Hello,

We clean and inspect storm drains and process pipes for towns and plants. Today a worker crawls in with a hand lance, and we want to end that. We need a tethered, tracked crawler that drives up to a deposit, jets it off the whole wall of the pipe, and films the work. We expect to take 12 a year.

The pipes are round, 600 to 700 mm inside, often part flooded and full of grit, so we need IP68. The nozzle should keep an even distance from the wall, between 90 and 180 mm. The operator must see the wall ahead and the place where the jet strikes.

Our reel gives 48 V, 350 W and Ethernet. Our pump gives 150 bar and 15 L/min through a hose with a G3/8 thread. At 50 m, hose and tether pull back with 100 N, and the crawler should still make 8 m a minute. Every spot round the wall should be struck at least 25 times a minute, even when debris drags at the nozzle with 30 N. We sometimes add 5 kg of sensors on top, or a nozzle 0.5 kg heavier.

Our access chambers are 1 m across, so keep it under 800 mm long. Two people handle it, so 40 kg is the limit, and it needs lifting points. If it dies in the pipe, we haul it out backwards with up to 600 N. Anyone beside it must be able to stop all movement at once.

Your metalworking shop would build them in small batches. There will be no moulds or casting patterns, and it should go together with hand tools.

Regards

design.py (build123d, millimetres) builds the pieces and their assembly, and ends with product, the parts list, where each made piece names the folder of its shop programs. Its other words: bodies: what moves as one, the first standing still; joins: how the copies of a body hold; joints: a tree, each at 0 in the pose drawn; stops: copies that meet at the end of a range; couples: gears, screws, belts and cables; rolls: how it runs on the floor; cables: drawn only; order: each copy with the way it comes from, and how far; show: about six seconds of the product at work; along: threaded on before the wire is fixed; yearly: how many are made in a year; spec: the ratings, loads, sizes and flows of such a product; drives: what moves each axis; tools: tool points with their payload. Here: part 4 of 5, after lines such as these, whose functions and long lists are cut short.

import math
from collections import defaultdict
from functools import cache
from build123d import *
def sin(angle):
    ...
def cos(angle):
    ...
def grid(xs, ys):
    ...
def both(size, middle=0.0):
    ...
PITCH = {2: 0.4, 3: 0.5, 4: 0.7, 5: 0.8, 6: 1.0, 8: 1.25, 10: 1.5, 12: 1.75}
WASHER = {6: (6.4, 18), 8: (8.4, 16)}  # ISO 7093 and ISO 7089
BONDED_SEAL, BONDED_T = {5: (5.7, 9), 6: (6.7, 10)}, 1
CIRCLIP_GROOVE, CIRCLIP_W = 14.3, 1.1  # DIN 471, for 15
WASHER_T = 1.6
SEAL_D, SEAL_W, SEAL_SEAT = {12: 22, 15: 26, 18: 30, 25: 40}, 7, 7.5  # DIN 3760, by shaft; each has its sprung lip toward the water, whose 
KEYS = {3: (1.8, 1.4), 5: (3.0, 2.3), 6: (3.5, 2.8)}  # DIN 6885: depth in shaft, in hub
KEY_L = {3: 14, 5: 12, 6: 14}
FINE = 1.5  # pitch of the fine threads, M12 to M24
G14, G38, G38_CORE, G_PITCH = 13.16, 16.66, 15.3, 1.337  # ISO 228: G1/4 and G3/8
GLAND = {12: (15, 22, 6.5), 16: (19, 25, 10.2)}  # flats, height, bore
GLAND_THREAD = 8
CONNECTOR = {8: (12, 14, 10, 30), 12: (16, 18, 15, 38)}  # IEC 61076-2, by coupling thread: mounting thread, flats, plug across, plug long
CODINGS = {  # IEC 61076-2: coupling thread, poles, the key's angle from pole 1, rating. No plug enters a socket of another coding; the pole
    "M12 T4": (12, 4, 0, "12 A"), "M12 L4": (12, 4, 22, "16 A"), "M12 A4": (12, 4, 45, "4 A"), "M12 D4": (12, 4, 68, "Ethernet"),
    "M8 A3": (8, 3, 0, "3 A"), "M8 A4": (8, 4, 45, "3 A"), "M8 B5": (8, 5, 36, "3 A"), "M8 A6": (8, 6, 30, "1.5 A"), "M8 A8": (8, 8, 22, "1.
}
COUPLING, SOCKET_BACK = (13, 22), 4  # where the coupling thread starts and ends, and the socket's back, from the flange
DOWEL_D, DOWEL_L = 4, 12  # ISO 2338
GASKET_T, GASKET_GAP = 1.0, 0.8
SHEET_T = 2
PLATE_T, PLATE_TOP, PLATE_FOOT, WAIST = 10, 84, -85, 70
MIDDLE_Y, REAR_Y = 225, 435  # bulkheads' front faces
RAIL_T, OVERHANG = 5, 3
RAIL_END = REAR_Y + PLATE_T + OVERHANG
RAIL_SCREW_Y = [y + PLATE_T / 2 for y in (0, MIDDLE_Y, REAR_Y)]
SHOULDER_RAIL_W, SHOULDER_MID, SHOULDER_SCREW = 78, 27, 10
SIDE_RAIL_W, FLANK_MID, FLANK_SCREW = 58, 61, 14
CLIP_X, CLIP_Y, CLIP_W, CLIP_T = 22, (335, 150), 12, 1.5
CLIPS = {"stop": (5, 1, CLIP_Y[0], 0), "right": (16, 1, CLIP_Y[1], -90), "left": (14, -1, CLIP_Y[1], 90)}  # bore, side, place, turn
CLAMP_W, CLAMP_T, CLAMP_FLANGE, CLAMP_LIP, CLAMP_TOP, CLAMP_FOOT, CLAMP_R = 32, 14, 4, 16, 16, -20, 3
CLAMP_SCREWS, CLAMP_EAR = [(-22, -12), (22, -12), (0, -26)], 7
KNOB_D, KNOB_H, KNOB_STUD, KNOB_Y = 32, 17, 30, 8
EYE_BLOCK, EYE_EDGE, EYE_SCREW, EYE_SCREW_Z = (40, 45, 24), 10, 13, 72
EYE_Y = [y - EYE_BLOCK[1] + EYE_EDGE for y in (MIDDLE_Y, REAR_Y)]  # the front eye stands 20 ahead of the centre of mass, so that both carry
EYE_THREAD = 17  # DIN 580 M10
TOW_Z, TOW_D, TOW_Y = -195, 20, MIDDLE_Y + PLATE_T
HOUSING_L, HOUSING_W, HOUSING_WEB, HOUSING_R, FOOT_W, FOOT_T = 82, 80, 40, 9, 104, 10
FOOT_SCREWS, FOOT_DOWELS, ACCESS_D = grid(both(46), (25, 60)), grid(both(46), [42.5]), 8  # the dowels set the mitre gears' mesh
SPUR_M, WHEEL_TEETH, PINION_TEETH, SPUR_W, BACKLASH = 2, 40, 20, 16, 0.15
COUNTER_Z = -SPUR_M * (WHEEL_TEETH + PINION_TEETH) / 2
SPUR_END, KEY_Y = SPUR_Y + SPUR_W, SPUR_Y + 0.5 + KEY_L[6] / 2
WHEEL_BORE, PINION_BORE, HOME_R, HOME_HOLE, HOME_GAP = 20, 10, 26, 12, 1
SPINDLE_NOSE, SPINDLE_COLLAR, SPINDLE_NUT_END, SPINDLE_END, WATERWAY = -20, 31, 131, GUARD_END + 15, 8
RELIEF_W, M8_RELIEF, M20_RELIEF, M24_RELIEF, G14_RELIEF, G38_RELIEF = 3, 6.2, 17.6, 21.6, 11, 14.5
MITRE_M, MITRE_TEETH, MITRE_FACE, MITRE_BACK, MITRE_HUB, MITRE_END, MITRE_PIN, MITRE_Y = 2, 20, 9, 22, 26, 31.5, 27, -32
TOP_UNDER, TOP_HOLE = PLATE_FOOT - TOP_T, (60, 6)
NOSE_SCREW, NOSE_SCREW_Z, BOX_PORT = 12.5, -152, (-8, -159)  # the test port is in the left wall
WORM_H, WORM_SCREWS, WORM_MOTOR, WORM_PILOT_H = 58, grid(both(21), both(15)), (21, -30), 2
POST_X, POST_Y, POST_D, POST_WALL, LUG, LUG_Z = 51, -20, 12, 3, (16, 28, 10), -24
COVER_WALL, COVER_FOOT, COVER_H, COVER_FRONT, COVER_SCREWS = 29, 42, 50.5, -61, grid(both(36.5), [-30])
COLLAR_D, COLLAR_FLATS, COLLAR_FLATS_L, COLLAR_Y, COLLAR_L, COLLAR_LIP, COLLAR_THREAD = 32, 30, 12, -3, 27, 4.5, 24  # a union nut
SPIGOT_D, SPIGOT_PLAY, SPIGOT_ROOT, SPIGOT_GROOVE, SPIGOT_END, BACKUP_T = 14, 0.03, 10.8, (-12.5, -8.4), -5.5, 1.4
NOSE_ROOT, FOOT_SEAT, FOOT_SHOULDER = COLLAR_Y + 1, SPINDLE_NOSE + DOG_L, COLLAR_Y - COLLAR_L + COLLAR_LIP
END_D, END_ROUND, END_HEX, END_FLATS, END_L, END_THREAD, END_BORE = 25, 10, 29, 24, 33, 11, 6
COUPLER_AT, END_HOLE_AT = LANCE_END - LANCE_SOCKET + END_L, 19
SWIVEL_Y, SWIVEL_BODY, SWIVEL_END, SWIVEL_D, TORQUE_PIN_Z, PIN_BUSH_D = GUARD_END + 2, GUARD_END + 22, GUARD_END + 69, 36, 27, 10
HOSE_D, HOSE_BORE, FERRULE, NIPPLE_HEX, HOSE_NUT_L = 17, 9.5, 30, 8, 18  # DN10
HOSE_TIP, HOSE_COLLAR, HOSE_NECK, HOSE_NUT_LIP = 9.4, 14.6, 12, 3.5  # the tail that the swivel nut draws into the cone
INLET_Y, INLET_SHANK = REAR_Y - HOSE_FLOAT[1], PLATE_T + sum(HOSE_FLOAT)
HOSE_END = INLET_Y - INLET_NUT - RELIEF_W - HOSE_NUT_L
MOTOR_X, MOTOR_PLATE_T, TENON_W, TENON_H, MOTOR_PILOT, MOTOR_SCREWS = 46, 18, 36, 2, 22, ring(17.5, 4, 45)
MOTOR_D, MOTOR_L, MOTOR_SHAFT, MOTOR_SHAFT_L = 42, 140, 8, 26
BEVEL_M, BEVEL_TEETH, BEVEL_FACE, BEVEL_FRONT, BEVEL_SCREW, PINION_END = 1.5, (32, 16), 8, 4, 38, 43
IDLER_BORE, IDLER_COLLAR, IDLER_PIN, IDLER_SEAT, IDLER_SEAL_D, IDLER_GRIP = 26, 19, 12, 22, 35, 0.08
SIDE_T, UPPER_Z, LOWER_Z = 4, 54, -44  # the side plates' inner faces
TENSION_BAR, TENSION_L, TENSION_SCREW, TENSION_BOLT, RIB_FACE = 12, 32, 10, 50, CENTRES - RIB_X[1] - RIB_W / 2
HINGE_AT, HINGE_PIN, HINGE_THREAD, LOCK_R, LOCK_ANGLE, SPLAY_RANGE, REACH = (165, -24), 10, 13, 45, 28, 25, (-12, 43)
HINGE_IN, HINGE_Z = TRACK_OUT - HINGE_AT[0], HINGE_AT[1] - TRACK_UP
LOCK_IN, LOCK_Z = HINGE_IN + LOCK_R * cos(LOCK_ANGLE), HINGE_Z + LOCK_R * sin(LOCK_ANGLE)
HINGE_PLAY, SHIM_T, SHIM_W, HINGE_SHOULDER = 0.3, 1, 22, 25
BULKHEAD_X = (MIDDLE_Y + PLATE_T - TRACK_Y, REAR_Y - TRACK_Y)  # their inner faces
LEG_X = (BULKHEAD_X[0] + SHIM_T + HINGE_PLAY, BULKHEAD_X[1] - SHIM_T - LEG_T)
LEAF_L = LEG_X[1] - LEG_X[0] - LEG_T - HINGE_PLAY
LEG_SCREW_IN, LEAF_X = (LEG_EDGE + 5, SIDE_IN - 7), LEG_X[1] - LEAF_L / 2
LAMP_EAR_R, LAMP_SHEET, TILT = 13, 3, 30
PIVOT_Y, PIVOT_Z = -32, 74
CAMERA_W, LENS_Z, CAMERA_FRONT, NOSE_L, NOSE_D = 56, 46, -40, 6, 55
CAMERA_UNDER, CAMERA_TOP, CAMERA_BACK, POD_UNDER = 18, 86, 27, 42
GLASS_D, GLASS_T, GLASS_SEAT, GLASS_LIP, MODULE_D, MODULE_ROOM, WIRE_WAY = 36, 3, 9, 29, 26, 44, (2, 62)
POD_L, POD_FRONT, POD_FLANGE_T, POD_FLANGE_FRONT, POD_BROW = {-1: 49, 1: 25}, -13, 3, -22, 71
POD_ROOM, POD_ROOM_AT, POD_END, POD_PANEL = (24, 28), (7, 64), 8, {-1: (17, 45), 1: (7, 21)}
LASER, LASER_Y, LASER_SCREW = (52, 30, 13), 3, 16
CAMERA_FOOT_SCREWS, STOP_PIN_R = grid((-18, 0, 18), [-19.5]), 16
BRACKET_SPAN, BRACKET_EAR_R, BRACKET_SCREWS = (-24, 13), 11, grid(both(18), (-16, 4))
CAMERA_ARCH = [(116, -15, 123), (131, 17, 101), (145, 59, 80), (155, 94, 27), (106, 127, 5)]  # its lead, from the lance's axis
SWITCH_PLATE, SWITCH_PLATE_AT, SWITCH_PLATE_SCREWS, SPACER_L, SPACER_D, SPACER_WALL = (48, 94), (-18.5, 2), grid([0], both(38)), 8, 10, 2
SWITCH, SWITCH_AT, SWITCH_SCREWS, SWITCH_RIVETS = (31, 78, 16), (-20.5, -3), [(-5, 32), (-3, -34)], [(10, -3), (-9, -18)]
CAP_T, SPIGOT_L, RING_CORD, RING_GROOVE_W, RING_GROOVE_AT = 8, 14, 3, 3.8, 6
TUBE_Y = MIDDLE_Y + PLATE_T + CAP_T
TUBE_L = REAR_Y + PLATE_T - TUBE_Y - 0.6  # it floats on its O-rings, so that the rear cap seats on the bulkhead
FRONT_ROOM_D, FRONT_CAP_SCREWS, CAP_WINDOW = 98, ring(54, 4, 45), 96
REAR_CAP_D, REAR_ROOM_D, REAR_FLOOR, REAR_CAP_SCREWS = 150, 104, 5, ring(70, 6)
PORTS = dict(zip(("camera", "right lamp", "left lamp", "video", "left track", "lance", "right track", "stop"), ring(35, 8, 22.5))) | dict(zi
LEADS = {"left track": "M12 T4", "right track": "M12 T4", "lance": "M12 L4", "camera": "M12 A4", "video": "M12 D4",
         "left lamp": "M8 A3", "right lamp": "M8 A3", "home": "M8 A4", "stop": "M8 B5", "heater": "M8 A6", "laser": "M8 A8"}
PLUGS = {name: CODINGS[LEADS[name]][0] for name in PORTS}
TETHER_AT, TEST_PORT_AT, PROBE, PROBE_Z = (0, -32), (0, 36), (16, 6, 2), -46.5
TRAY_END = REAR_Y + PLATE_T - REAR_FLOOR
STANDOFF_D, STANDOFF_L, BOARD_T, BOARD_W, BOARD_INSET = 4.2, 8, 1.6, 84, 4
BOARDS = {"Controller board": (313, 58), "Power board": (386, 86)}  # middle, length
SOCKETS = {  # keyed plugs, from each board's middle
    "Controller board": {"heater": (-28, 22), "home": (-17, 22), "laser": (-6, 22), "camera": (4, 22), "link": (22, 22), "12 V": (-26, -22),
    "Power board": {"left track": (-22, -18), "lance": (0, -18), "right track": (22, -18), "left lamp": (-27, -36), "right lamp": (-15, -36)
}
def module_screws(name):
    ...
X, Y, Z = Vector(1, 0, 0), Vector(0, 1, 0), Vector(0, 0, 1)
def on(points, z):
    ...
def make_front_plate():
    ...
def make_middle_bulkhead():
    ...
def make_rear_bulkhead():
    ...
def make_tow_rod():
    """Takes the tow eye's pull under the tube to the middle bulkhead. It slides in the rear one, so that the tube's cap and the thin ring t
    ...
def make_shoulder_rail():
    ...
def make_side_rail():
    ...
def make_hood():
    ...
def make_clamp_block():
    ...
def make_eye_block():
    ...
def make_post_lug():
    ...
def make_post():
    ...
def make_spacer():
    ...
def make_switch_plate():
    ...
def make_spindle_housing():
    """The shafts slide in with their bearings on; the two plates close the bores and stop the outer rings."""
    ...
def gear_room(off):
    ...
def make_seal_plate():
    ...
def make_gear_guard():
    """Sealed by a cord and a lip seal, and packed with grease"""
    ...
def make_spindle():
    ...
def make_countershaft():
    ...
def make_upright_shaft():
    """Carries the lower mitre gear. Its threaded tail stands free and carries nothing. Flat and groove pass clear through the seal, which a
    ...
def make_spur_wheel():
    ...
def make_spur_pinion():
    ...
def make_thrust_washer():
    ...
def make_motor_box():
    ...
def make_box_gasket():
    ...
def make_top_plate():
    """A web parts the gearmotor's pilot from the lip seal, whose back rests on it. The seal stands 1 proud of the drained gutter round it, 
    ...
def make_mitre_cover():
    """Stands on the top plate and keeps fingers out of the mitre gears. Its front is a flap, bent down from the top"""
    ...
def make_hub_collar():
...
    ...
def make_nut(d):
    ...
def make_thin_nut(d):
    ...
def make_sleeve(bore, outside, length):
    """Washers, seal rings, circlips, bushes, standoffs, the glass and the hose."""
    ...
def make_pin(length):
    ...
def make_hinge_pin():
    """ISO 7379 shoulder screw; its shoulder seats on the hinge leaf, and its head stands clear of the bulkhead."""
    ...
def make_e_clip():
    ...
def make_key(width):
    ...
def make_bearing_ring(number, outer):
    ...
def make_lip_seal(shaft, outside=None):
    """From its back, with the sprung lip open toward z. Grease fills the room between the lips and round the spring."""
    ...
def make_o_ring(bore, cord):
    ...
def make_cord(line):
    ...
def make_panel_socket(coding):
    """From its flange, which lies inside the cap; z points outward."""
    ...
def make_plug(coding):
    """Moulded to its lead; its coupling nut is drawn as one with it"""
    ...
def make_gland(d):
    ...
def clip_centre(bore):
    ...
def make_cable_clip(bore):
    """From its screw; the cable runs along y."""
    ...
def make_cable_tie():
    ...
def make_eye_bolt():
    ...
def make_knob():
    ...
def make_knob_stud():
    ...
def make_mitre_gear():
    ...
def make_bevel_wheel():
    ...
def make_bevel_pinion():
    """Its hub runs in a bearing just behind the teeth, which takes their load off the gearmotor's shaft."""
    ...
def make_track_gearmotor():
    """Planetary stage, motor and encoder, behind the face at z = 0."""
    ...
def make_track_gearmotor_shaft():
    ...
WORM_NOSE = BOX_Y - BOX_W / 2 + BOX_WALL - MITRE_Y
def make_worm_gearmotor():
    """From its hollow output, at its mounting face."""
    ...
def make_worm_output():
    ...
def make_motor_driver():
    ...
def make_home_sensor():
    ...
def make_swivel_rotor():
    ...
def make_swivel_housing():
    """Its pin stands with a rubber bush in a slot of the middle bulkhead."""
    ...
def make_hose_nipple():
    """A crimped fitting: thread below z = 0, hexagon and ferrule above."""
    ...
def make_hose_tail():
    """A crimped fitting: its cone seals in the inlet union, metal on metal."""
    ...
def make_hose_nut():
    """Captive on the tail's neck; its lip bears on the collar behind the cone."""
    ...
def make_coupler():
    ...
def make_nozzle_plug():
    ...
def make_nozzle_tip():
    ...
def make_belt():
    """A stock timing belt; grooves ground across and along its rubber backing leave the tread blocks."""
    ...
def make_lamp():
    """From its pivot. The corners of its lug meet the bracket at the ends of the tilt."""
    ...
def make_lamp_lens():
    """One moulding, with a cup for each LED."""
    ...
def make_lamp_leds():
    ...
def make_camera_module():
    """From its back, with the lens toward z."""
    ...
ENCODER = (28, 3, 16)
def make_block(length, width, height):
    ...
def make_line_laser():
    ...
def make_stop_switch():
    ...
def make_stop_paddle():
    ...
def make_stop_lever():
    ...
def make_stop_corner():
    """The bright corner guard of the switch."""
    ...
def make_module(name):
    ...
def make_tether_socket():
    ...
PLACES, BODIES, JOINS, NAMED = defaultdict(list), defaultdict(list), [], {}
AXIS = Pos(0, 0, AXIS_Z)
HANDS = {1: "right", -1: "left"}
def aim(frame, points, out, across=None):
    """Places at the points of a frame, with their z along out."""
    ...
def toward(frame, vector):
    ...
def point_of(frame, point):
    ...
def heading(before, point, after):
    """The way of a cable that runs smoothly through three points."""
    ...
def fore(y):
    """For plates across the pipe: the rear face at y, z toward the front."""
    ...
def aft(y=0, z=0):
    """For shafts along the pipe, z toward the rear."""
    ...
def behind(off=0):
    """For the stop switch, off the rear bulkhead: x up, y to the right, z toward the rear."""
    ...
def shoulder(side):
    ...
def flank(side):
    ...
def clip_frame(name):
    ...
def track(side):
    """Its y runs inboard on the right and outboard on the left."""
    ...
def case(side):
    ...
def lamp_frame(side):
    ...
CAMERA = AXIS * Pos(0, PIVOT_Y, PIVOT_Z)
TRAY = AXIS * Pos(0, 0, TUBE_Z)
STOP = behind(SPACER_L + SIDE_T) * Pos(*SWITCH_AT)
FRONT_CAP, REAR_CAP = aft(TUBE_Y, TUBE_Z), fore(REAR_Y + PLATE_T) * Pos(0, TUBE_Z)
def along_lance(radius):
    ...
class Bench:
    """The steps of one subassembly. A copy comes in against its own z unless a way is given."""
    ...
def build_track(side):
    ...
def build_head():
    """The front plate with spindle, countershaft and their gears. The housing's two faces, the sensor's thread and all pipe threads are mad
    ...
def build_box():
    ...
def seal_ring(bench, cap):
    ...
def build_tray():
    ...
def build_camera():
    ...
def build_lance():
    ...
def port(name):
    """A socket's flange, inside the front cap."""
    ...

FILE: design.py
def build_robot():
    bench, rear = Bench("robot"), behind()
    bench.take(build_head())
    bench.take(build_box(), -Z, 90)
    bench.screws("Cap", 6, 20, AXIS, on(FOOT_SCREWS, PLATE_FOOT + FOOT_T), Z)
    posts = grid(both(POST_X), [POST_Y])
    bench.put("Post", aim(AXIS, on(posts, PLATE_FOOT), Z), -Y, 60)
    bench.put("Post lug", [AXIS * Pos(x, 0, LUG_Z) for x, _ in posts], -Y)
    bench.screws("Cap", 5, 18, AXIS, [(x, PLATE_T, LUG_Z + LUG[2] / 2) for x, _ in posts], Y)
    bench.screws("Countersunk", 5, 80, AXIS, on(posts, LUG_Z + LUG[2]), Z)
    bench.put("Mitre cover", AXIS * Pos(0, 0, PLATE_FOOT), -Y, 80)
    bench.screws("Button", 4, 12, AXIS, on(COVER_SCREWS, PLATE_FOOT + SHEET_T), Z)

    # hose and bulkheads
    nipple, hose, tail, _ = bench.unit([("Hose nipple", aft(SWIVEL_END), None), ("Hose", aft(SWIVEL_END + NIPPLE_HEX), None), ("Hose tail", fore(HOSE_END), None), ("Hose nut", fore(HOSE_END), None)], Y, 50)
    JOINS.extend([fitting, hose, "crimp"] for fitting in (nipple, tail))
    for side in (1, -1):
        bench.put("Side rail", flank(side))
        bench.screws("Button", 5, 12, flank(side), on(grid(both(FLANK_SCREW), RAIL_SCREW_Y[:1]), RAIL_T), Z)
    for piece, y, eye_y, rail_y in zip(("Middle bulkhead", "Rear bulkhead"), (MIDDLE_Y, REAR_Y), EYE_Y, RAIL_SCREW_Y[1:]):
        wall = Bench(piece.lower())
        wall.put(piece, fore(y + PLATE_T))
        wall.put("Eye block", AXIS * Pos(0, eye_y, PLATE_TOP + RAIL_T), -Y)
        wall.screws("Cap", 6, 25, AXIS, [(x, y + PLATE_T, EYE_SCREW_Z) for x in both(EYE_SCREW)], Y)
        if y == MIDDLE_Y:
            wall.put("Tow rod", aft(TOW_Y, TOW_Z))
            wall.put("Washer M8", aim(AXIS, [(0, y, TOW_Z)], -Y))
            wall.screws("Cap", 8, 30, AXIS, [(0, y - WASHER_T, TOW_Z)], -Y)
            wall.put("Front cap", FRONT_CAP)
            seal_ring(wall, FRONT_CAP)
            wall.screws("Cap", 5, 20, FRONT_CAP, on(FRONT_CAP_SCREWS, -CAP_T - PLATE_T), -Z)
            for name in PORTS:  # screwed in from inside, with their leads and board plugs on
                wall.put(f"Socket {LEADS[name]}", port(name), Y)
        else:
            wall.put("Inlet union", aft(INLET_Y), travel=50)
            wall.put("Thin nut M20", fore(INLET_Y))
        bench.take(wall, Y, REAR_Y + 80 - y)
        for side in (1, -1):
            bench.screws("Button", 5, 12, flank(side), on(grid(both(FLANK_SCREW), [rail_y]), RAIL_T), Z)
    bench.put("Eye bolt", aim(AXIS, [(0, RAIL_END, TOW_Z)], Y, X))  # with thread locker
    for side in (1, -1):
        bench.put("Shoulder rail", shoulder(side))
        bench.screws("Countersunk", 5, 16, shoulder(side), on(grid(both(SHOULDER_SCREW), RAIL_SCREW_Y), RAIL_T), Z)
    for name, (bore, *_) in CLIPS.items():
        bench.put(f"Cable clip {bore}", clip_frame(name))
        inside = {"path": [toward(clip_frame(name), Z * 30), [0, 0, -250]]} if name == "stop" else {}  # from below, past the clip
        bench.screws("Button", 5, 8, clip_frame(name), [(0, 0, CLIP_T)], Z, **inside)
    bench.put("Tube", FRONT_CAP, travel=TUBE_L + 30)
    bench.take(build_tray(), Y, TUBE_L + 30)
    bench.screws("Cap", 5, 16, REAR_CAP, on(REAR_CAP_SCREWS, -CAP_T), -Z)

    # tracks
    for side in (1, -1):
        body, frame, named = f"{HANDS[side]} leaf", track(side), NAMED.setdefault(side, {})
        unit, lock = build_track(side), (side * cos(LOCK_ANGLE), sin(LOCK_ANGLE))
        leaf = aim(frame, [(LEAF_X, side * HINGE_IN, HINGE_Z)], (0, -side * sin(LOCK_ANGLE), cos(LOCK_ANGLE)), (0, *lock))
        named["leaf"] = unit.put("Hinge leaf", leaf, toward(frame, side * Y), 120, body)
        bench.take(unit, toward(frame, -side * Y), 150)
        for face, out in zip(BULKHEAD_X, (-X, X)):
            bench.put("Hinge shim", aim(frame, [(face, side * HINGE_IN, HINGE_Z)], -out, (0, *lock)), body=body, path=[toward(frame, side * Y * 15), toward(frame, Z * 150)])
            named["pin"] = bench.put("Hinge pin", aim(frame, [(LEAF_X + out.X * LEAF_L / 2, side * HINGE_IN, HINGE_Z)], out), body=body)
            named["washer"] = bench.put("Washer M8", aim(frame, [(face + PLATE_T * out.X, side * LOCK_IN, LOCK_Z)], out), body=body, path=[list(out * 10), toward(frame, Z * 150)])
            named["lock"] = bench.screws("Cap", 8, 35, frame, [(face + (PLATE_T + WASHER_T) * out.X, side * LOCK_IN, LOCK_Z)], out, body, sunk=4)

    # hood, camera, switch and lance
    for side in (1, -1):
        bench.put("Clamp block", shoulder(side), -Y)
        bench.screws("Cap", 5, 12, shoulder(side), [(x, -CLAMP_FLANGE, z) for x, z in CLAMP_SCREWS], -Y)
    bench.put("Hood", AXIS, Y, RAIL_END + 60)
    for side in (1, -1):
        knob = shoulder(side) * Pos(0, KNOB_Y, RAIL_T + SHEET_T + KNOB_STUD)
        bench.unit([("Knob", knob, None), ("Knob stud", knob, None)], toward(knob, Z), 40)
    bench.put("Eye bolt", aim(AXIS, on(grid([0], EYE_Y), PLATE_TOP + RAIL_T + SHEET_T), Z, X))
    bench.put("Camera bracket", CAMERA, -Y)
    bench.screws("Button", 5, 10, CAMERA, [(x, -PIVOT_Y - SHEET_T, z) for x, z in BRACKET_SCREWS], -Y)
    bench.take(build_camera(), -Y, 80)
    ear = CAMERA_W / 2 + SHEET_T
    bench.put("Dowel 4x12", aim(CAMERA, [(ear + 0.5 - DOWEL_L, STOP_PIN_R, 0)], X), travel=14, body="camera", press="Camera foot-1")
    bench.screws("Cap", 6, 70, CAMERA, [(-ear, 0, 0)], -X)
    bench.put("Lock nut M6", aim(CAMERA, [(ear, 0, 0)], X), travel=20)
    bench.put("Spacer", aim(rear, on(SWITCH_PLATE_SCREWS, 0), Z))
    bench.put("Switch plate", behind(SPACER_L), travel=70)
    bench.screws("Button", 5, 20, rear, on(SWITCH_PLATE_SCREWS, SPACER_L + SIDE_T), Z)
    bench.unit([(piece, STOP, None) for piece in ("Stop switch", "Stop paddle", "Stop lever", "Stop corner")], Y)
    bench.screws("Cap", 4, 20, STOP, on(SWITCH_SCREWS, SWITCH[2]), Z)
    bench.take(build_lance(), -Y, 40)
    bench.unit([(piece, along_lance(COUPLER_AT), "lance") for piece in ("Coupler", "Nozzle plug", "Nozzle tip")], toward(along_lance(0), Z), 30)
    for name in reversed(PORTS):  # from below, the inner ones first
        bench.put(f"Plug {LEADS[name]}", port(name), path=[[0, -CONNECTOR[12][3] - 4, 0], [0, 0, -100]])
    for k in (1, 2):
        bench.put("Cable tie", aim(AXIS, [CAMERA_ARCH[k]], heading(*CAMERA_ARCH[k - 1:k + 2])), in_place="tied")
    return bench.steps


ORDER = build_robot()

if __name__ == "__main__":
    assembly = Compound(children=[
        PLACES["Spindle housing"][0] * make_spindle_housing(),  # Spindle housing-1
        PLACES["Spindle"][0] * make_spindle(),  # Spindle-1
        *[at * make_bearing_ring(6005, True) for at in PLACES["Bearing 6005 outer ring"]],  # Bearing 6005 outer ring
        *[at * make_bearing_ring(6005, False) for at in PLACES["Bearing 6005 inner ring"]],  # Bearing 6005 inner ring
        PLACES["Countershaft"][0] * make_countershaft(),  # Countershaft-1
        *[at * make_bearing_ring(6001, True) for at in PLACES["Bearing 6001 outer ring"]],  # Bearing 6001 outer ring
        *[at * make_bearing_ring(6001, False) for at in PLACES["Bearing 6001 inner ring"]],  # Bearing 6001 inner ring
        *[at * make_pin(DOWEL_L) for at in PLACES["Dowel 4x12"]],  # Dowel 4x12
        PLACES["Front plate"][0] * make_front_plate(),  # Front plate-1
        *[at * make_lip_seal(25) for at in PLACES["Lip seal 25"]],  # Lip seal 25
        *[at * make_lip_seal(12) for at in PLACES["Lip seal 12"]],  # Lip seal 12
        PLACES["Seal plate"][0] * make_seal_plate(),  # Seal plate-1
        *[at * make_sleeve(*WASHER[8], WASHER_T) for at in PLACES["Washer M8"]],  # Washer M8
        PLACES["Key 6"][0] * make_key(6),  # Key 6-1
        PLACES["Key 3"][0] * make_key(3),  # Key 3-1
        PLACES["Spur wheel"][0] * make_spur_wheel(),  # Spur wheel-1
        *[at * make_thin_nut(20) for at in PLACES["Thin nut M20"]],  # Thin nut M20
        PLACES["Spur pinion"][0] * make_spur_pinion(),  # Spur pinion-1
        *[at * make_lock_nut(8) for at in PLACES["Lock nut M8"]],  # Lock nut M8
        PLACES["Gear guard"][0] * make_gear_guard(),  # Gear guard-1
        PLACES["Lip seal 18"][0] * make_lip_seal(18),  # Lip seal 18-1
        PLACES["Guard cord"][0] * make_cord(gear_room),  # Guard cord-1
        PLACES["Home sensor"][0] * make_home_sensor(),  # Home sensor-1
        PLACES["Sensor nut"][0] * make_thin_nut(8),  # Sensor nut-1
        PLACES["Swivel rotor"][0] * make_swivel_rotor(),  # Swivel rotor-1
        PLACES["Swivel housing"][0] * make_swivel_housing(),  # Swivel housing-1
        *[at * make_mitre_gear() for at in PLACES["Mitre gear"]],  # Mitre gear
        *[at * make_pin(MITRE_HUB) for at in PLACES["Spring pin 4x26"]],  # Spring pin 4x26
        PLACES["Top plate"][0] * make_top_plate(),  # Top plate-1
        PLACES["Worm gearmotor"][0] * make_worm_gearmotor(),  # Worm gearmotor-1
        PLACES["Worm output"][0] * make_worm_output(),  # Worm output-1
        *[at * make_sleeve(*BONDED_SEAL[5], BONDED_T) for at in PLACES["Bonded seal M5"]],  # Bonded seal M5
        *[at * make_motor_driver() for at in PLACES["Motor driver"]],  # Motor driver
        PLACES["Thrust washer"][0] * make_thrust_washer(),  # Thrust washer-1
        PLACES["Upright shaft"][0] * make_upright_shaft(),  # Upright shaft-1
        PLACES["E-clip"][0] * make_e_clip(),  # E-clip-1
        PLACES["Box gasket"][0] * make_box_gasket(),  # Box gasket-1
        PLACES["Motor box"][0] * make_motor_box(),  # Motor box-1
        *[at * make_countersunk_screw(4, 12) for at in PLACES["Seal screw"]],  # Seal screw
        *[at * make_gland(12) for at in PLACES["Gland M12"]],  # Gland M12
        *[at * make_post() for at in PLACES["Post"]],  # Post
        *[at * make_post_lug() for at in PLACES["Post lug"]],  # Post lug
        PLACES["Mitre cover"][0] * make_mitre_cover(),  # Mitre cover-1
        PLACES["Hose nipple"][0] * make_hose_nipple(),  # Hose nipple-1
        PLACES["Hose"][0] * make_sleeve(HOSE_BORE, HOSE_D, HOSE_END - SWIVEL_END - NIPPLE_HEX),  # Hose-1
        PLACES["Hose tail"][0] * make_hose_tail(),  # Hose tail-1
        PLACES["Hose nut"][0] * make_hose_nut(),  # Hose nut-1
        PLACES["Inlet union"][0] * make_inlet_union(),  # Inlet union-1
        *[at * make_side_rail() for at in PLACES["Side rail"]],  # Side rail
        PLACES["Middle bulkhead"][0] * make_middle_bulkhead(),  # Middle bulkhead-1
        *[at * make_eye_block() for at in PLACES["Eye block"]],  # Eye block
        PLACES["Pin bush"][0] * make_sleeve(6, PIN_BUSH_D, PLATE_T),  # Pin bush-1
        PLACES["Front cap"][0] * make_front_cap(),  # Front cap-1
        *[at * make_o_ring(118, 3) for at in PLACES["O-ring 118x3"]],  # O-ring 118x3
        *[at * make_panel_socket("M12 T4") for at in PLACES["Socket M12 T4"]],  # Socket M12 T4
        PLACES["Socket M12 L4"][0] * make_panel_socket("M12 L4"),  # Socket M12 L4-1
        PLACES["Socket M12 A4"][0] * make_panel_socket("M12 A4"),  # Socket M12 A4-1
        PLACES["Socket M12 D4"][0] * make_panel_socket("M12 D4"),  # Socket M12 D4-1
        *[at * make_panel_socket("M8 A3") for at in PLACES["Socket M8 A3"]],  # Socket M8 A3
        PLACES["Socket M8 A4"][0] * make_panel_socket("M8 A4"),  # Socket M8 A4-1
        PLACES["Socket M8 B5"][0] * make_panel_socket("M8 B5"),  # Socket M8 B5-1
        PLACES["Socket M8 A6"][0] * make_panel_socket("M8 A6"),  # Socket M8 A6-1
        PLACES["Socket M8 A8"][0] * make_panel_socket("M8 A8"),  # Socket M8 A8-1
        *[at * make_gland(16) for at in PLACES["Gland M16"]],  # Gland M16
        PLACES["Rear bulkhead"][0] * make_rear_bulkhead(),  # Rear bulkhead-1
        *[at * make_eye_bolt() for at in PLACES["Eye bolt"]],  # Eye bolt
        PLACES["Tow rod"][0] * make_tow_rod(),  # Tow rod-1
        *[at * make_shoulder_rail() for at in PLACES["Shoulder rail"]],  # Shoulder rail
        PLACES["Cable clip 5"][0] * make_cable_clip(5),  # Cable clip 5-1
        PLACES["Cable clip 16"][0] * make_cable_clip(16),  # Cable clip 16-1
        PLACES["Cable clip 14"][0] * make_cable_clip(14),  # Cable clip 14-1
        PLACES["Tube"][0] * make_tube(),  # Tube-1
        PLACES["Tray"][0] * make_tray(),  # Tray-1
        *[at * make_sleeve(3, STANDOFF_D, STANDOFF_L) for at in PLACES["Standoff"]],  # Standoff
        PLACES["Drive converter"][0] * make_module("Drive converter"),  # Drive converter-1
        PLACES["Logic converter"][0] * make_module("Logic converter"),  # Logic converter-1
        PLACES["Ethernet switch"][0] * make_module("Ethernet switch"),  # Ethernet switch-1
        PLACES["Rear cap"][0] * make_rear_cap(),  # Rear cap-1
        PLACES["Tether socket"][0] * make_tether_socket(),  # Tether socket-1
        PLACES["Bonded seal M6"][0] * make_sleeve(*BONDED_SEAL[6], BONDED_T),  # Bonded seal M6-1
        *[at * make_block(*PROBE) for at in PLACES["Leak probe"]],  # Leak probe
        PLACES["Controller board"][0] * make_controller_board(),  # Controller board-1
        PLACES["Power board"][0] * make_power_board(),  # Power board-1
        *[at * make_track_housing() for at in PLACES["Track housing"]],  # Track housing
        *[at * make_lip_seal(15) for at in PLACES["Lip seal 15"]],  # Lip seal 15
        *[at * make_bearing_ring(6002, True) for at in PLACES["Bearing 6002 outer ring"]],  # Bearing 6002 outer ring
        *[at * make_bearing_ring(6002, False) for at in PLACES["Bearing 6002 inner ring"]],  # Bearing 6002 inner ring
        *[at * make_cord(cord_line) for at in PLACES["Case cord"]],  # Case cord
        *[at * make_track_cover() for at in PLACES["Track cover"]],  # Track cover
        *[at * make_drive_axle() for at in PLACES["Drive axle"]],  # Drive axle
        *[at * make_key(5) for at in PLACES["Key 5"]],  # Key 5
        *[at * make_track_gearmotor() for at in PLACES["Track gearmotor"]],  # Track gearmotor
        *[at * make_track_gearmotor_shaft() for at in PLACES["Track gearmotor shaft"]],  # Track gearmotor shaft
        *[at * make_motor_plate() for at in PLACES["Motor plate"]],  # Motor plate
        *[at * make_bevel_pinion() for at in PLACES["Bevel pinion"]],  # Bevel pinion
        *[at * make_bearing_ring(6803, True) for at in PLACES["Bearing 6803 outer ring"]],  # Bearing 6803 outer ring
        *[at * make_bearing_ring(6803, False) for at in PLACES["Bearing 6803 inner ring"]],  # Bearing 6803 inner ring
        *[at * make_bevel_wheel() for at in PLACES["Bevel wheel"]],  # Bevel wheel
        *[at * make_sprocket() for at in PLACES["Sprocket"]],  # Sprocket
        *[at * make_sleeve(*WASHER[6], WASHER_T) for at in PLACES["Axle washer"]],  # Axle washer
        *[at * make_slide_rail() for at in PLACES["Slide rail"]],  # Slide rail
        *[at * make_idler() for at in PLACES["Idler"]],  # Idler
        *[at * make_idler_axle() for at in PLACES["Idler axle"]],  # Idler axle
        *[at * make_sleeve(CIRCLIP_GROOVE, 18.7, 1) for at in PLACES["Circlip"]],  # Circlip
        *[at * make_lip_seal(15, IDLER_SEAL_D) for at in PLACES["Idler seal"]],  # Idler seal
        *[at * make_lower_side_plate() for at in PLACES["Lower side plate"]],  # Lower side plate
        *[at * make_tension_block() for at in PLACES["Tension block"]],  # Tension block
        *[at * make_bolt(5, TENSION_BOLT) for at in PLACES["Bolt M5x50"]],  # Bolt M5x50
        *[at * make_nut(5) for at in PLACES["Nut M5"]],  # Nut M5
        *[at * make_belt() for at in PLACES["Belt"]],  # Belt
        *[at * make_leg() for at in PLACES["Leg"]],  # Leg
        *[at * make_upper_side_plate() for at in PLACES["Upper side plate"]],  # Upper side plate
        *[at * make_driver_box() for at in PLACES["Driver box"]],  # Driver box
        *[at * make_cord(driver_room) for at in PLACES["Driver cord"]],  # Driver cord
        *[at * make_lamp_arm() for at in PLACES["Lamp arm"]],  # Lamp arm
        *[at * make_lock_nut(6) for at in PLACES["Lock nut M6"]],  # Lock nut M6
        *[at * make_lamp_bracket() for at in PLACES["Lamp bracket"]],  # Lamp bracket
        *[at * make_bolt(8, 35) for at in PLACES["Bolt M8x35"]],  # Bolt M8x35
        *[at * make_lamp() for at in PLACES["Lamp"]],  # Lamp
        *[at * make_lamp_lens() for at in PLACES["Lamp lens"]],  # Lamp lens
        *[at * make_lamp_leds() for at in PLACES["Lamp LEDs"]],  # Lamp LEDs
        *[at * make_bolt(6, 70) for at in PLACES["Bolt M6x70"]],  # Bolt M6x70
        *[at * make_hinge_leaf() for at in PLACES["Hinge leaf"]],  # Hinge leaf
        *[at * make_hinge_shim() for at in PLACES["Hinge shim"]],  # Hinge shim
        *[at * make_hinge_pin() for at in PLACES["Hinge pin"]],  # Hinge pin
        *[at * make_clamp_block() for at in PLACES["Clamp block"]],  # Clamp block
        PLACES["Hood"][0] * make_hood(),  # Hood-1
        *[at * make_knob() for at in PLACES["Knob"]],  # Knob
        *[at * make_knob_stud() for at in PLACES["Knob stud"]],  # Knob stud
        PLACES["Camera bracket"][0] * make_camera_bracket(),  # Camera bracket-1
        PLACES["Camera body"][0] * make_camera_body(),  # Camera body-1
        PLACES["Camera module"][0] * make_camera_module(),  # Camera module-1
        PLACES["O-ring 29x2.5"][0] * make_o_ring(GLASS_LIP, 2.5),  # O-ring 29x2.5-1
        PLACES["Window"][0] * make_sleeve(0, GLASS_D, GLASS_T),  # Window-1
        PLACES["Lens ring"][0] * make_lens_ring(),  # Lens ring-1
        *[at * make_pod_gasket() for at in PLACES["Pod gasket"]],  # Pod gasket
        PLACES["Left pod"][0] * make_left_pod(),  # Left pod-1
        PLACES["Video encoder"][0] * make_block(*ENCODER),  # Video encoder-1
        PLACES["Right pod"][0] * make_right_pod(),  # Right pod-1
        PLACES["Line laser"][0] * make_line_laser(),  # Line laser-1
        PLACES["Cap plate"][0] * make_cap_plate(),  # Cap plate-1
        PLACES["O-ring 6x1.5"][0] * make_o_ring(6, 1.5),  # O-ring 6x1.5-1
        PLACES["Camera foot"][0] * make_camera_foot(),  # Camera foot-1
        *[at * make_spacer() for at in PLACES["Spacer"]],  # Spacer
        PLACES["Switch plate"][0] * make_switch_plate(),  # Switch plate-1
        PLACES["Stop switch"][0] * make_stop_switch(),  # Stop switch-1
        PLACES["Stop paddle"][0] * make_stop_paddle(),  # Stop paddle-1
        PLACES["Stop lever"][0] * make_stop_lever(),  # Stop lever-1
        PLACES["Stop corner"][0] * make_stop_corner(),  # Stop corner-1
        PLACES["Lance foot"][0] * make_lance_foot(),  # Lance foot-1
        PLACES["Hub collar"][0] * make_hub_collar(),  # Hub collar-1
        PLACES["Back-up ring"][0] * make_sleeve(SPIGOT_ROOT, SPIGOT_D, BACKUP_T),  # Back-up ring-1
        PLACES["O-ring 10.5x2"][0] * make_o_ring(10.5, 2),  # O-ring 10.5x2-1
        PLACES["Lance"][0] * make_lance(),  # Lance-1
        PLACES["Lance end"][0] * make_lance_end(),  # Lance end-1
        PLACES["Coupler"][0] * make_coupler(),  # Coupler-1
        PLACES["Nozzle plug"][0] * make_nozzle_plug(),  # Nozzle plug-1
        PLACES["Nozzle tip"][0] * make_nozzle_tip(),  # Nozzle tip-1
        *[at * make_plug("M12 T4") for at in PLACES["Plug M12 T4"]],  # Plug M12 T4
        PLACES["Plug M12 L4"][0] * make_plug("M12 L4"),  # Plug M12 L4-1
        PLACES["Plug M12 A4"][0] * make_plug("M12 A4"),  # Plug M12 A4-1
        PLACES["Plug M12 D4"][0] * make_plug("M12 D4"),  # Plug M12 D4-1
        *[at * make_plug("M8 A3") for at in PLACES["Plug M8 A3"]],  # Plug M8 A3
        PLACES["Plug M8 A4"][0] * make_plug("M8 A4"),  # Plug M8 A4-1
        PLACES["Plug M8 B5"][0] * make_plug("M8 B5"),  # Plug M8 B5-1
        PLACES["Plug M8 A6"][0] * make_plug("M8 A6"),  # Plug M8 A6-1
        PLACES["Plug M8 A8"][0] * make_plug("M8 A8"),  # Plug M8 A8-1
        *[at * make_cable_tie() for at in PLACES["Cable tie"]],  # Cable tie
        *[at * make_button_screw(3, 6) for at in PLACES["Button screw M3x6"]],  # Button screw M3x6
        *[at * make_button_screw(4, 12) for at in PLACES["Button screw M4x12"]],  # Button screw M4x12
        *[at * make_button_screw(4, 25) for at in PLACES["Button screw M4x25"]],  # Button screw M4x25
        *[at * make_button_screw(5, 10) for at in PLACES["Button screw M5x10"]],  # Button screw M5x10
        *[at * make_button_screw(5, 12) for at in PLACES["Button screw M5x12"]],  # Button screw M5x12
        *[at * make_button_screw(5, 16) for at in PLACES["Button screw M5x16"]],  # Button screw M5x16
        *[at * make_button_screw(5, 20) for at in PLACES["Button screw M5x20"]],  # Button screw M5x20
        *[at * make_button_screw(5, 8) for at in PLACES["Button screw M5x8"]],  # Button screw M5x8
        *[at * make_button_screw(6, 12) for at in PLACES["Button screw M6x12"]],  # Button screw M6x12
        *[at * make_button_screw(6, 20) for at in PLACES["Button screw M6x20"]],  # Button screw M6x20
        *[at * make_cap_screw(2, 6) for at in PLACES["Cap screw M2x6"]],  # Cap screw M2x6
        *[at * make_cap_screw(3, 10) for at in PLACES["Cap screw M3x10"]],  # Cap screw M3x10
        *[at * make_cap_screw(3, 25) for at in PLACES["Cap screw M3x25"]],  # Cap screw M3x25
        *[at * make_cap_screw(3, 8) for at in PLACES["Cap screw M3x8"]],  # Cap screw M3x8
        *[at * make_cap_screw(4, 12) for at in PLACES["Cap screw M4x12"]],  # Cap screw M4x12
        *[at * make_cap_screw(4, 20) for at in PLACES["Cap screw M4x20"]],  # Cap screw M4x20
        *[at * make_cap_screw(4, 25) for at in PLACES["Cap screw M4x25"]],  # Cap screw M4x25
        *[at * make_cap_screw(4, 30) for at in PLACES["Cap screw M4x30"]],  # Cap screw M4x30
        *[at * make_cap_screw(4, 8) for at in PLACES["Cap screw M4x8"]],  # Cap screw M4x8
        *[at * make_cap_screw(5, 12) for at in PLACES["Cap screw M5x12"]],  # Cap screw M5x12
        *[at * make_cap_screw(5, 16) for at in PLACES["Cap screw M5x16"]],  # Cap screw M5x16
        *[at * make_cap_screw(5, 18) for at in PLACES["Cap screw M5x18"]],  # Cap screw M5x18
        *[at * make_cap_screw(5, 20) for at in PLACES["Cap screw M5x20"]],  # Cap screw M5x20
        PLACES["Cap screw M5x8"][0] * make_cap_screw(5, 8),  # Cap screw M5x8-1
        *[at * make_cap_screw(6, 20) for at in PLACES["Cap screw M6x20"]],  # Cap screw M6x20
        *[at * make_cap_screw(6, 25) for at in PLACES["Cap screw M6x25"]],  # Cap screw M6x25
        PLACES["Cap screw M6x70"][0] * make_cap_screw(6, 70),  # Cap screw M6x70-1
        *[at * make_cap_screw(8, 30) for at in PLACES["Cap screw M8x30"]],  # Cap screw M8x30
        *[at * make_cap_screw(8, 35) for at in PLACES["Cap screw M8x35"]],  # Cap screw M8x35
        *[at * make_countersunk_screw(4, 10) for at in PLACES["Countersunk screw M4x10"]],  # Countersunk screw M4x10
        *[at * make_countersunk_screw(5, 16) for at in PLACES["Countersunk screw M5x16"]],  # Countersunk screw M5x16
        *[at * make_countersunk_screw(5, 80) for at in PLACES["Countersunk screw M5x80"]],  # Countersunk screw M5x80
        PLACES["Set screw M4x10"][0] * make_set_screw(4, 10),  # Set screw M4x10-1
        *[at * make_set_screw(4, 4) for at in PLACES["Set screw M4x4"]],  # Set screw M4x4
    ])

# ================================================================ product
ALU, SHEET_ALU, STAINLESS, TURNING, WET = "aluminium 6061-T6", "aluminium 5052-H32", "stainless steel 304", "stainless steel 303", "stainless steel 316"
SHAFT_STEEL = "stainless steel 420"  # bought quenched and tempered, yield 500 MPa
BRIGHT, BLASTED, BLACK, DYED, STEEL = "aluminium", "#a3a199 paint", "#26272a paint", "#26272a anodised aluminium", "stainless steel"


def thread(male, d, pitch, start, end):
    return {"male": male, "d": d, "pitch": pitch, "from": list(start), "to": list(end)}


def axial(male, d, pitch, start, end):
    return thread(male, d, pitch, (0, 0, start), (0, 0, end))


def made(names, material, finish, **more):
    return {name: {"folder": name.lower().replace(" ", "_"), "material": material, "finish": finish, **more} for name in names.split(", ")}


def bought(what, material, finish, grams=None, threads=None):
    return {"bought": what, "material": material, "finish": finish, **({"grams": grams} if grams else {}), **({"threads": threads} if threads else {})}


SCREW_NORMS = {"Cap": "ISO4762", "Button": "ISO7380", "Countersunk": "ISO10642", "Set": "ISO4026"}
TRACK_MOTOR = "planetary gear motor 50:1, brushless 24 V 60 W 3200 rpm, with encoder and keyed shaft"
WORM_UNIT = "worm gear motor 50:1, brushless 24 V 80 W 3000 rpm, hollow output, with encoder"
SWIVEL = "high-pressure water swivel G3/8 250 bar, with PTFE seal and torque pin"
HOSE_LINE = "hose line DN10 250 bar, G3/8 nipple and G3/8 swivel nut with 60 degree cone"
WORK_LIGHT = "LED work light 115 mm, 9 LEDs, 24 V 18 W, IP68"
STOP_UNIT = "stop switch IP67 24 V 3 A, break contact, latching red paddle and release lever"
NOZZLE = "jet nozzle set: quick coupler G1/4 and tip with a 1.4 mm orifice, 250 bar"
CODED = {coding: (d, f"M{d} IP68, {coding[-2]}-coded, {poles} poles, {rating}") for coding, (d, poles, _, rating) in CODINGS.items()}
PIECES = {
    **made("Front plate, Top plate, Spindle housing, Seal plate, Eye block, Post lug, Upper side plate, Lower side plate, Lamp arm, Sprocket, Motor plate, Tension block, Side rail, Gear guard, Tow rod", ALU, BRIGHT),
    **made("Camera body, Left pod, Right pod, Tube, Front cap, Rear cap", ALU, BRIGHT),
    **made("Motor box, Driver box, Clamp block", ALU, BLASTED),
    **made("Middle bulkhead, Rear bulkhead, Leg, Hinge leaf", ALU, DYED),
    **made("Shoulder rail, Track housing, Track cover, Camera foot, Switch plate, Lens ring", ALU, BLACK),
    **made("Hood, Tray, Mitre cover", SHEET_ALU, BRIGHT),
    **made("Lamp bracket, Camera bracket, Cap plate, Post, Spacer, Hinge shim", STAINLESS, STEEL),
    **made("Countershaft, Upright shaft, Drive axle, Spur pinion", SHAFT_STEEL, STEEL),
    **made("Idler axle", TURNING, STEEL),
    **made("Lance foot, Lance, Lance end", WET, STEEL),
    **made("Spindle", WET, STEEL, threads=[axial(True, COLLAR_THREAD, FINE, SPINDLE_NOSE, NOSE_ROOT - RELIEF_W)]),
    **made("Hub collar", WET, STEEL, threads=[axial(False, COLLAR_THREAD, FINE, 0, COLLAR_L - COLLAR_LIP - 2 * FINE)]),
    **made("Inlet union", WET, STEEL),
    **made("Spur wheel", "phosphor bronze", "bronze"),
    **made("Idler, Thrust washer", "acetal (POM)", "black plastic"),
    **made("Slide rail", "HDPE", "black plastic"),
    **made("Box gasket, Pod gasket", "rubber NBR", "black rubber"),
    **made("Power board, Controller board", "FR4", "green plastic"),
    **{name: {"bought": f"{SCREW_NORMS[name.split()[0]]} {name.split()[-1]}", "finish": STEEL} for name in PLACES if " screw M" in name},
    **{name: {"bought": f"BEARING {name.split()[1]}", "finish": STEEL} for name in PLACES if name.startswith("Bearing")},
    **{name: {"bought": f"ORING {name.split()[1]}"} for name in PLACES if name.startswith("O-ring")},
    **{f"Lip seal {d}": bought(f"double lip shaft seal {d}x{SEAL_D[d]}x{SEAL_W} NBR, with stainless spring", "rubber NBR", "black rubber") for d in SEAL_D},
    **{f"Key {w}": bought(f"parallel key DIN 6885 {w}x{w}x{KEY_L[w]}", SHAFT_STEEL, STEEL) for w in KEYS},
    **{name: {"bought": norm, "finish": STEEL} for name, norm in {
        "Bolt M8x35": "ISO4017 M8x35", "Bolt M6x70": "ISO4017 M6x70", "Bolt M5x50": "ISO4017 M5x50", "Nut M5": "ISO4032 M5", "Lock nut M6": "ISO7040 M6", "Lock nut M8": "ISO7040 M8", "Thin nut M20": "ISO4035 M20x1.5", "Sensor nut": "ISO4035 M8x1",
        "Washer M8": "ISO7089 M8", "Dowel 4x12": "ISO2338 4x12", "E-clip": "DIN6799 9", "Standoff": "STANDOFF M3x8"}.items()},
    **{f"Gland M{d}": bought(f"cable gland IP68 M{d}x1.5", "PA6", "black plastic", threads=[axial(True, d, FINE, 0, -GLAND_THREAD)]) for d in GLAND},

    **{f"Bonded seal M{d}": bought(f"bonded seal {bore}x{outside}x{BONDED_T}, stainless with NBR lip", WET, STEEL) for d, (bore, outside) in BONDED_SEAL.items()},
    **{f"Cable clip {bore}": bought(f"cable P-clip {bore} mm, for M5", "PA6", "black plastic") for bore, *_ in CLIPS.values()},
    **{f"Socket {coding}": bought(f"panel socket {what}, with its leads", "brass CW617N", "chrome", 1.5 * d, [axial(True, CONNECTOR[d][0], FINE, 0, CAP_T), axial(True, d, 1, *COUPLING)]) for coding, (d, what) in CODED.items()},
    **{f"Plug {coding}": bought(f"moulded plug {what}", "PA6", "black plastic", 1.5 * d, [axial(False, d, 1, *COUPLING)]) for coding, (d, what) in CODED.items()},
    **{f"{name} cord": bought("O-ring cord 2 mm NBR, joined to a loop", "rubber NBR", "black rubber") for name in ("Case", "Driver", "Guard")},
    "Idler seal": bought(f"double lip shaft seal 15x{IDLER_SEAL_D}x{SEAL_W} NBR, with stainless spring", "rubber NBR", "black rubber"),
    "Back-up ring": bought("slit back-up ring 10.8x14x1.4", "PTFE", "white plastic"),
    "Seal screw": bought("countersunk seal screw M4x12, with an O-ring under its head", WET, STEEL, threads=[axial(True, 4, 0.7, -2.5, -12)]),
    "Cable tie": bought("cable tie 3.5 mm", "PA6", "white plastic"),
    "Pin bush": bought("rubber bush 6x10x10", "rubber NBR", "black rubber"),
    "Circlip": bought("circlip DIN 471 15x1", "stainless spring steel 301", STEEL),
    "Leak probe": bought("self-adhesive leak probe with two electrodes", "FR4", "green plastic", 1),
    "Axle washer": bought("washer ISO 7093 M6", WET, STEEL),
    "Spring pin 4x26": bought("spring pin ISO 8752 4x26", STAINLESS, STEEL),
    "Hinge pin": bought(f"shoulder screw ISO 7379 {HINGE_PIN}x{HINGE_SHOULDER} M8", WET, STEEL, threads=[axial(True, 8, PITCH[8], 0, -HINGE_THREAD)]),
    "Eye bolt": bought("eye bolt DIN 580 M10", WET, STEEL, threads=[axial(True, 10, 1.5, 0, -EYE_THREAD)]),
    "Knob": bought("star knob 32 with stud M6x30", "PA6-GF30", "black plastic"),
    "Knob stud": bought("star knob 32 with stud M6x30", STAINLESS, STEEL, threads=[axial(True, 6, 1, 0, -KNOB_STUD)]),
    "Mitre gear": bought("mitre gear module 2, 20 teeth, hardened and nitrided", "steel C45", "blackened steel"),
    "Bevel wheel": bought("bevel gear module 1.5, 32 teeth, hardened", "steel C45", "blackened steel"),
    "Bevel pinion": bought("bevel gear module 1.5, 16 teeth, hardened", "steel C45", "blackened steel", threads=[thread(False, 4, 0.7, (-8.5, 0, BEVEL_SCREW), (-MOTOR_SHAFT / 2, 0, BEVEL_SCREW))]),
    "Track gearmotor": bought(TRACK_MOTOR, "steel C45", "blackened steel", 780, [thread(False, 4, 0.7, (x, y, 0), (x, y, -8)) for x, y in MOTOR_SCREWS]),
    "Track gearmotor shaft": bought(TRACK_MOTOR, "steel C45", "steel", 40),
    "Worm gearmotor": bought(WORM_UNIT, "aluminium A380", "#46566a paint", 1150, [*[thread(False, 5, 0.8, (x, y, 0), (x, y, -10)) for x, y in WORM_SCREWS],
                                                                              *[thread(False, 4, 0.7, (x, WORM_NOSE, NOSE_SCREW_Z - TOP_UNDER), (x, WORM_NOSE + 9, NOSE_SCREW_Z - TOP_UNDER)) for x in both(NOSE_SCREW)]]),
    "Worm output": bought(WORM_UNIT, "phosphor bronze", "bronze", 160),
    "Motor driver": bought("brushless motor driver 24 V 6 A, 12 A peak, with encoder input, input for a leak probe, current limit and RS-485", ALU, "#2c4f8a plastic", 45),
    "Belt": bought("endless timing belt T10-1050, 75 wide, aramid cords, with 6 mm of grooved rubber backing", "rubber NR", "#2b2c2f rubber"),
    "Home sensor": bought("inductive proximity sensor M8x1 IP68, 12 V PNP, 2 mm on all metals", STAINLESS, STEEL, 15, [axial(True, 8, 1, 0, 32)]),
    "Swivel rotor": bought(SWIVEL, WET, STEEL, 110, [axial(False, G38, G_PITCH, SWIVEL_Y, SPINDLE_END)]),
    "Swivel housing": bought(SWIVEL, "brass CW617N", "brass", 290, [axial(False, G38, G_PITCH, SWIVEL_END, SWIVEL_END - 12)]),
    "Hose nipple": bought(HOSE_LINE, WET, STEEL, threads=[axial(True, G38, G_PITCH, 0, -12)]),
    "Hose": bought(HOSE_LINE, "rubber NBR", "black rubber", 70),
    "Hose tail": bought(HOSE_LINE, WET, STEEL),
    "Hose nut": bought(HOSE_LINE, WET, STEEL, threads=[axial(False, G38, G_PITCH, -HOSE_NUT_L, -HOSE_NUT_LIP - 1)]),
    "Coupler": bought(NOZZLE, "brass CW617N", "brass", 130, [axial(False, G14, G_PITCH, 0, END_THREAD + 1)]),
    "Nozzle plug": bought(NOZZLE, "stainless steel 420", STEEL),
    "Nozzle tip": bought(NOZZLE, "PP", "#f2a12c plastic"),
    "Lamp": bought(WORK_LIGHT, "aluminium A380", "#1d1d21 paint", 340),
    "Lamp lens": bought(WORK_LIGHT, "PC", "white plastic", 45),
    "Lamp LEDs": bought(WORK_LIGHT, "FR4", "#f3efc2 plastic", 20),
    "Camera module": bought("HD camera module with 140 degree lens and demister, 12 V 5 W", ALU, "black plastic", 30),
    "Video encoder": bought("video to Ethernet encoder module 12 V 1 W", "FR4", "green plastic", 5),
    "Line laser": bought("line laser module IP68, 12 V 0.5 W, class 2", ALU, "#45474f paint", 40),
    "Window": bought("tinted toughened glass disc 36 x 3", "glass", "#23272b glass"),
    "Stop switch": bought(STOP_UNIT, "PBT-GF30", "#34363b plastic", 45),
    "Stop paddle": bought(STOP_UNIT, "PBT-GF30", "#d8353f plastic", 3),
    "Stop lever": bought(STOP_UNIT, STAINLESS, STEEL, 2),
    "Stop corner": bought(STOP_UNIT, STAINLESS, STEEL),
    "Tether socket": bought("tether socket IP68 M20x1.5, 8 poles, 48 V 10 A and Ethernet", WET, STEEL, 70, [axial(True, 20, FINE, 0, -CAP_T - REAR_FLOOR)]),
    **{name: bought(what, ALU, finish, grams, [thread(False, 3, 0.5, (x, y, 0), (x, y, -6)) for x, y in module_screws(name)]) for name, what, finish, grams in (
        ("Drive converter", "DC-DC converter 48 V to 24 V 350 W, with input fuse", "black plastic", 170), ("Logic converter", "DC-DC converter 48 V to 12 V 20 W, with input fuse", "black plastic", 35),
        ("Ethernet switch", "Ethernet switch module with serial bridge, 3 ports, 12 V 1 W", "#2c4f8a plastic", 25))},
}


def hinge(name, on_body, moves, frame, axis=Z, at=(0, 0, 0), **more):
    return {"name": name, "type": "hinge", "on": on_body, "moves": moves, "at": point_of(frame, at), "axis": toward(frame, axis), **more}


JOINTS = [
    hinge("lance", "frame", "lance", aft()),
    hinge("countershaft", "frame", "countershaft", aft(0, COUNTER_Z)),
    hinge("upright shaft", "frame", "upright shaft", AXIS, at=(0, MITRE_Y, TOP_UNDER)),
    hinge("camera tilt", "frame", "camera", CAMERA, X, range=[-TILT, TILT], holds_by=["Camera foot-1", "Camera bracket-1"]),
]
COUPLES = [
    {"follows": "countershaft", "drive": "lance", "ratio": -WHEEL_TEETH / PINION_TEETH, "between": ["Spur pinion-1", "Spur wheel-1"]},
    {"follows": "upright shaft", "drive": "countershaft", "ratio": 1, "between": ["Mitre gear-2", "Mitre gear-1"]},
]
STOPS = [{"joint": "camera tilt", "at": at, "between": [f"Dowel 4x12-{len(PLACES['Dowel 4x12'])}", "Camera bracket-1"]} for at in both(TILT)]
# Lance: 80 W at 3000 rpm is 0.25 N m; through 50:1 at half efficiency and 2:1, 11 N m at 30 rpm. The worm locks itself.
DRIVES = [{"joint": "lance", "by": ["Worm gearmotor-1", "Worm output-1"], "rated": 10, "peak": 15, "speed": 180, "brake": False}]
for side, hand in HANDS.items():
    named, frame, leaf, carrier = NAMED[side], track(side), f"{hand} leaf", f"{hand} track frame"
    pin = (LEG_X[0], side * HINGE_IN, HINGE_Z)
    JOINTS += [
        hinge(f"{hand} splay", "frame", leaf, frame, side * X, pin, range=[0, SPLAY_RANGE], holds_by=[named["washer"], "Rear bulkhead-1"]),  # both are set with the robot hung from its eyes
        hinge(f"{hand} reach", leaf, carrier, frame, -side * Y, pin, type="slide", range=list(REACH), holds_by=[named["legs"][1], named["leaf"]]),
        hinge(f"{hand} track", carrier, f"{hand} sprocket", case(side), side * Z),
        hinge(f"{hand} motor", carrier, f"{hand} motor", case(side), X, (MOTOR_X, 0, 0)),
        hinge(f"{hand} idler", carrier, f"{hand} idler", frame, side * Z),
        hinge(f"{hand} lamp tilt", carrier, f"{hand} lamp", lamp_frame(side), Y, range=[-TILT, TILT], holds_by=[named["lamp"], named["bracket"]]),
    ]
    COUPLES += [
        {"follows": f"{hand} motor", "drive": f"{hand} track", "ratio": -side * BEVEL_TEETH[0] / BEVEL_TEETH[1], "between": [named["pinion"], named["wheel"]]},
        {"follows": f"{hand} idler", "drive": f"{hand} track", "between": [named["sprocket"], named["idler"]], "belt": named["belt"]},
    ]
    STOPS += [{"joint": f"{hand} splay", "at": at, "between": [named["lock"], "Rear bulkhead-1"]} for at in (0, SPLAY_RANGE)]
    STOPS += [{"joint": f"{hand} reach", "at": at, "between": [named["pin"], named["legs"][1]]} for at in REACH]
    STOPS += [{"joint": f"{hand} lamp tilt", "at": at, "between": [named["lamp"], named["bracket"]]} for at in both(TILT)]
    # Track: 60 W at 3200 rpm is 0.18 N m; through 100:1 at 0.7, 12 N m at 32 rpm, limited to 10 by the driver; 0.16 m/s on 30 teeth of 10 mm.
    DRIVES.append({"joint": f"{hand} track", "by": named["motor"], "rated": 5, "peak": 10, "speed": 192, "brake": False})


def cable(d, *stops, finish="black rubber"):
    """A cable through (body, point, direction) stops; where the direction is None it runs on smoothly."""
    smooth = lambda k: heading(*[point for _, point, _ in stops[k - 1:k + 2]])
    return {"d": d, "finish": finish, "through": [[body, point, [round(v, 3) for v in (Vector(way) if way else smooth(k)).normalized()]] for k, (body, point, way) in enumerate(stops)]}


def via(body, frame, *points):
    """Stops on one body: (x, y, z), or (x, y, z, direction)."""
    return [(body, point_of(frame, p[:3]), toward(frame, p[3]) if len(p) > 3 else None) for p in points]


def socket_at(board_name, name):
    x, y = SOCKETS[board_name][name]
    return x, BOARDS[board_name][0] + y, STANDOFF_L - SHEET_T + BOARD_T + 6


def clipped(name, across=0, high=0):
    x, z = clip_centre(CLIPS[name][0])
    return via("frame", clip_frame(name), *[(x + across, y, z + high, Y) for y in both(CLIP_W / 2)])


def entry(name):
    """Into its plug on the front cap."""
    return via("frame", port(name), (0, 0, COUPLING[0] + CONNECTOR[PLUGS[name]][3], -Z))


def service_loop(name, board_name, lane):
    """From a panel socket up through the tray's notch to its board, with the slack that lets the tray be drawn out until the plug is reached."""
    (x, y, z), (port_x, port_z), (high, low) = socket_at(board_name, name), PORTS[name], LOOP_Z
    turn = y + (TRAY_END - y) / 2
    rise = [((2 * port_x + lane) / 3, RISE_Y[name], port_z / 2 + 12)] if port_z < 0 else []
    return jumper(2, (port_x, TUBE_Y + SOCKET_BACK, port_z, Y), (x, y, z), *rise, (lane, 300, high, Y), (lane, turn, high, Y), (lane, turn + (high - low) / 2, (high + low) / 2, -Z), (lane, turn, low, -Y), (x, y + low - z, low, -Y), finish="grey plastic")


def jumper(d, start, end, *between, finish="red plastic"):
    """Inside the tube, to a socket."""
    return cable(d, *via("frame", TRAY, start, *between, (*end, -Z)), finish=finish)


POD_X = CAMERA_W / 2 + GASKET_GAP
MODULE_BACK = CAMERA_FRONT + MODULE_ROOM
POWER, CONTROL = "Power board", "Controller board"
LOOP_Z, LOOP_PITCH = (46, 28), 6
RISE_Y = {"stop": 260, "heater": 262, "laser": 264, "left track": 266, "lance": 274, "right track": 276}  # the leads from the lower sockets cross one behind another
LOOPS = sorted([(name, board_name) for board_name in SOCKETS for name in SOCKETS[board_name] if name in PORTS], key=lambda loop: SOCKETS[loop[1]][loop[0]])
# Rails
#   48 V, 7.3 A: tether socket to the drive converter and, 0.4 A of it, to the logic converter; each has its input fuse. So controller, camera and link
#     stay up through any fault on the 24 V rail. Ethernet goes on to the Ethernet switch.
#   24 V, 14.6 A at the drive converter's limit: to the power board. Behind the stop relays K1 and K2 (16 A each, in series) each motor driver has a very fast
#     fuse of its own, under the 10 A of its header and the 12 or 16 A of its plug: tracks F1 and F6, 4 A (1.3 A rated, 2.5 A peak); lance F2, 6.3 A (3.6 and 5.4 A).
#     Each driver's cable also holds the RS-485 pair; each driver has one cable to its motor and encoder, and reads the leak probe in its motor's room, a
#     track's through two cores of that cable. Self-resetting fuses feed each lamp (F3 and F4, 0.75 A, dimmed by Q1) and the stop loop (F5).
#   12 V, 1.5 A: logic converter to the controller board and the Ethernet switch; camera with video encoder, demister, line laser and home sensor each have a self-resetting fuse.
#   5 V, 0.5 A and 3.3 V: on the controller board, for the controller, the tilt and pressure sensors and the tube's leak probe.
#   Stop: both relays' coils run through the stop switch, and each through a transistor that the controller holds on only while the link lives. Either cuts all drives.
#     K1 precharges the drivers through a resistor, K2 bridges it, and the controller reads the drives' rail back, which shows a welded contact.
# Each lead has two cores or more, out and back, and is drawn as one strand
CABLES = [
    cable(9, *via("camera", CAMERA, (POD_X + 10, *RIGHT_GLAND, X), (POD_X + POD_L[1] + GLAND[16][1], *RIGHT_GLAND, X)),
          *via("frame", AXIS, *CAMERA_ARCH), *clipped("right", 3.4), *via("frame", AXIS, (61, 131, -53), (37, 156, -75)), *entry("camera")),
    cable(8, *via("camera", CAMERA, (LEFT_GLAND_X - POD_X, POD_ROOM_AT[0] - 9, POD_ROOM_AT[1], Y), (LEFT_GLAND_X - POD_X, CAMERA_BACK + GLAND[16][1], POD_ROOM_AT[1], Y)),
          *via("frame", AXIS, (-57, 56, 150), (-72, 94, 162), (-104, 126, 128), (-126, 149, 73), (-120, 159, 28)), *clipped("left", -2.8), *via("frame", AXIS, (-62, 157, -49), (-41, 165, -73)), *entry("video")),
    *[cable(1, *via("camera", CAMERA, (side * 3, MODULE_BACK, LENS_Z + 12, Y), (side * 7, MODULE_BACK + 3.5, LENS_Z + 14, side * X), (side * 22, 5, WIRE_WAY[1], side * X), (*end, side * X)), finish="red plastic")
      for side, end in ((1, (POD_X + 10, *RIGHT_GLAND)), (-1, (-POD_X - 6, POD_ROOM_AT[0] - 9, POD_ROOM_AT[1])))],
    cable(5, *via("camera", CAMERA, (8, LASER_Y + LASER[1] / 2, CAMERA_TOP + 6, Y)), *via("frame", AXIS, (29, 27, 163), (89, 55, 132), (118, 94, 87), (122, 126, 40)), *clipped("right", -1.7, 5.2),
          *via("frame", AXIS, (63, 140, -70), (25, 164, -99)), *entry("laser")),
    cable(5, *via("camera", CAMERA, (0, MODULE_BACK, WIRE_WAY[1], Y), (0, CAMERA_BACK + GLAND[12][1], WIRE_WAY[1], Y)),
          *via("frame", AXIS, (24, 57, 140), (73, 88, 129), (114, 116, 75), (123, 136, 40)), *clipped("right", -1.7, -5.2), *via("frame", AXIS, (49, 149, -75), (5, 166, -98)), *entry("heater")),
    cable(5, *via("frame", STOP, (-8.5, SWITCH[1] / 2, SWITCH[2] / 2, Y)), *via("frame", AXIS, (58, 461, 43), (66, 440, 28, -Y)), *clipped("stop"),
          *via("frame", AXIS, (56, 230, 6, -Y), (62, 195, -12), (62, 172, -55), (47, 170, -95)), *entry("stop")),
    cable(4, *via("frame", AXIS, (0, SPUR_END + HOME_GAP + 38, HOME_R, Y), (16, 187, 16), (34, 184, -20), (10, 171, -68)), *entry("home")),
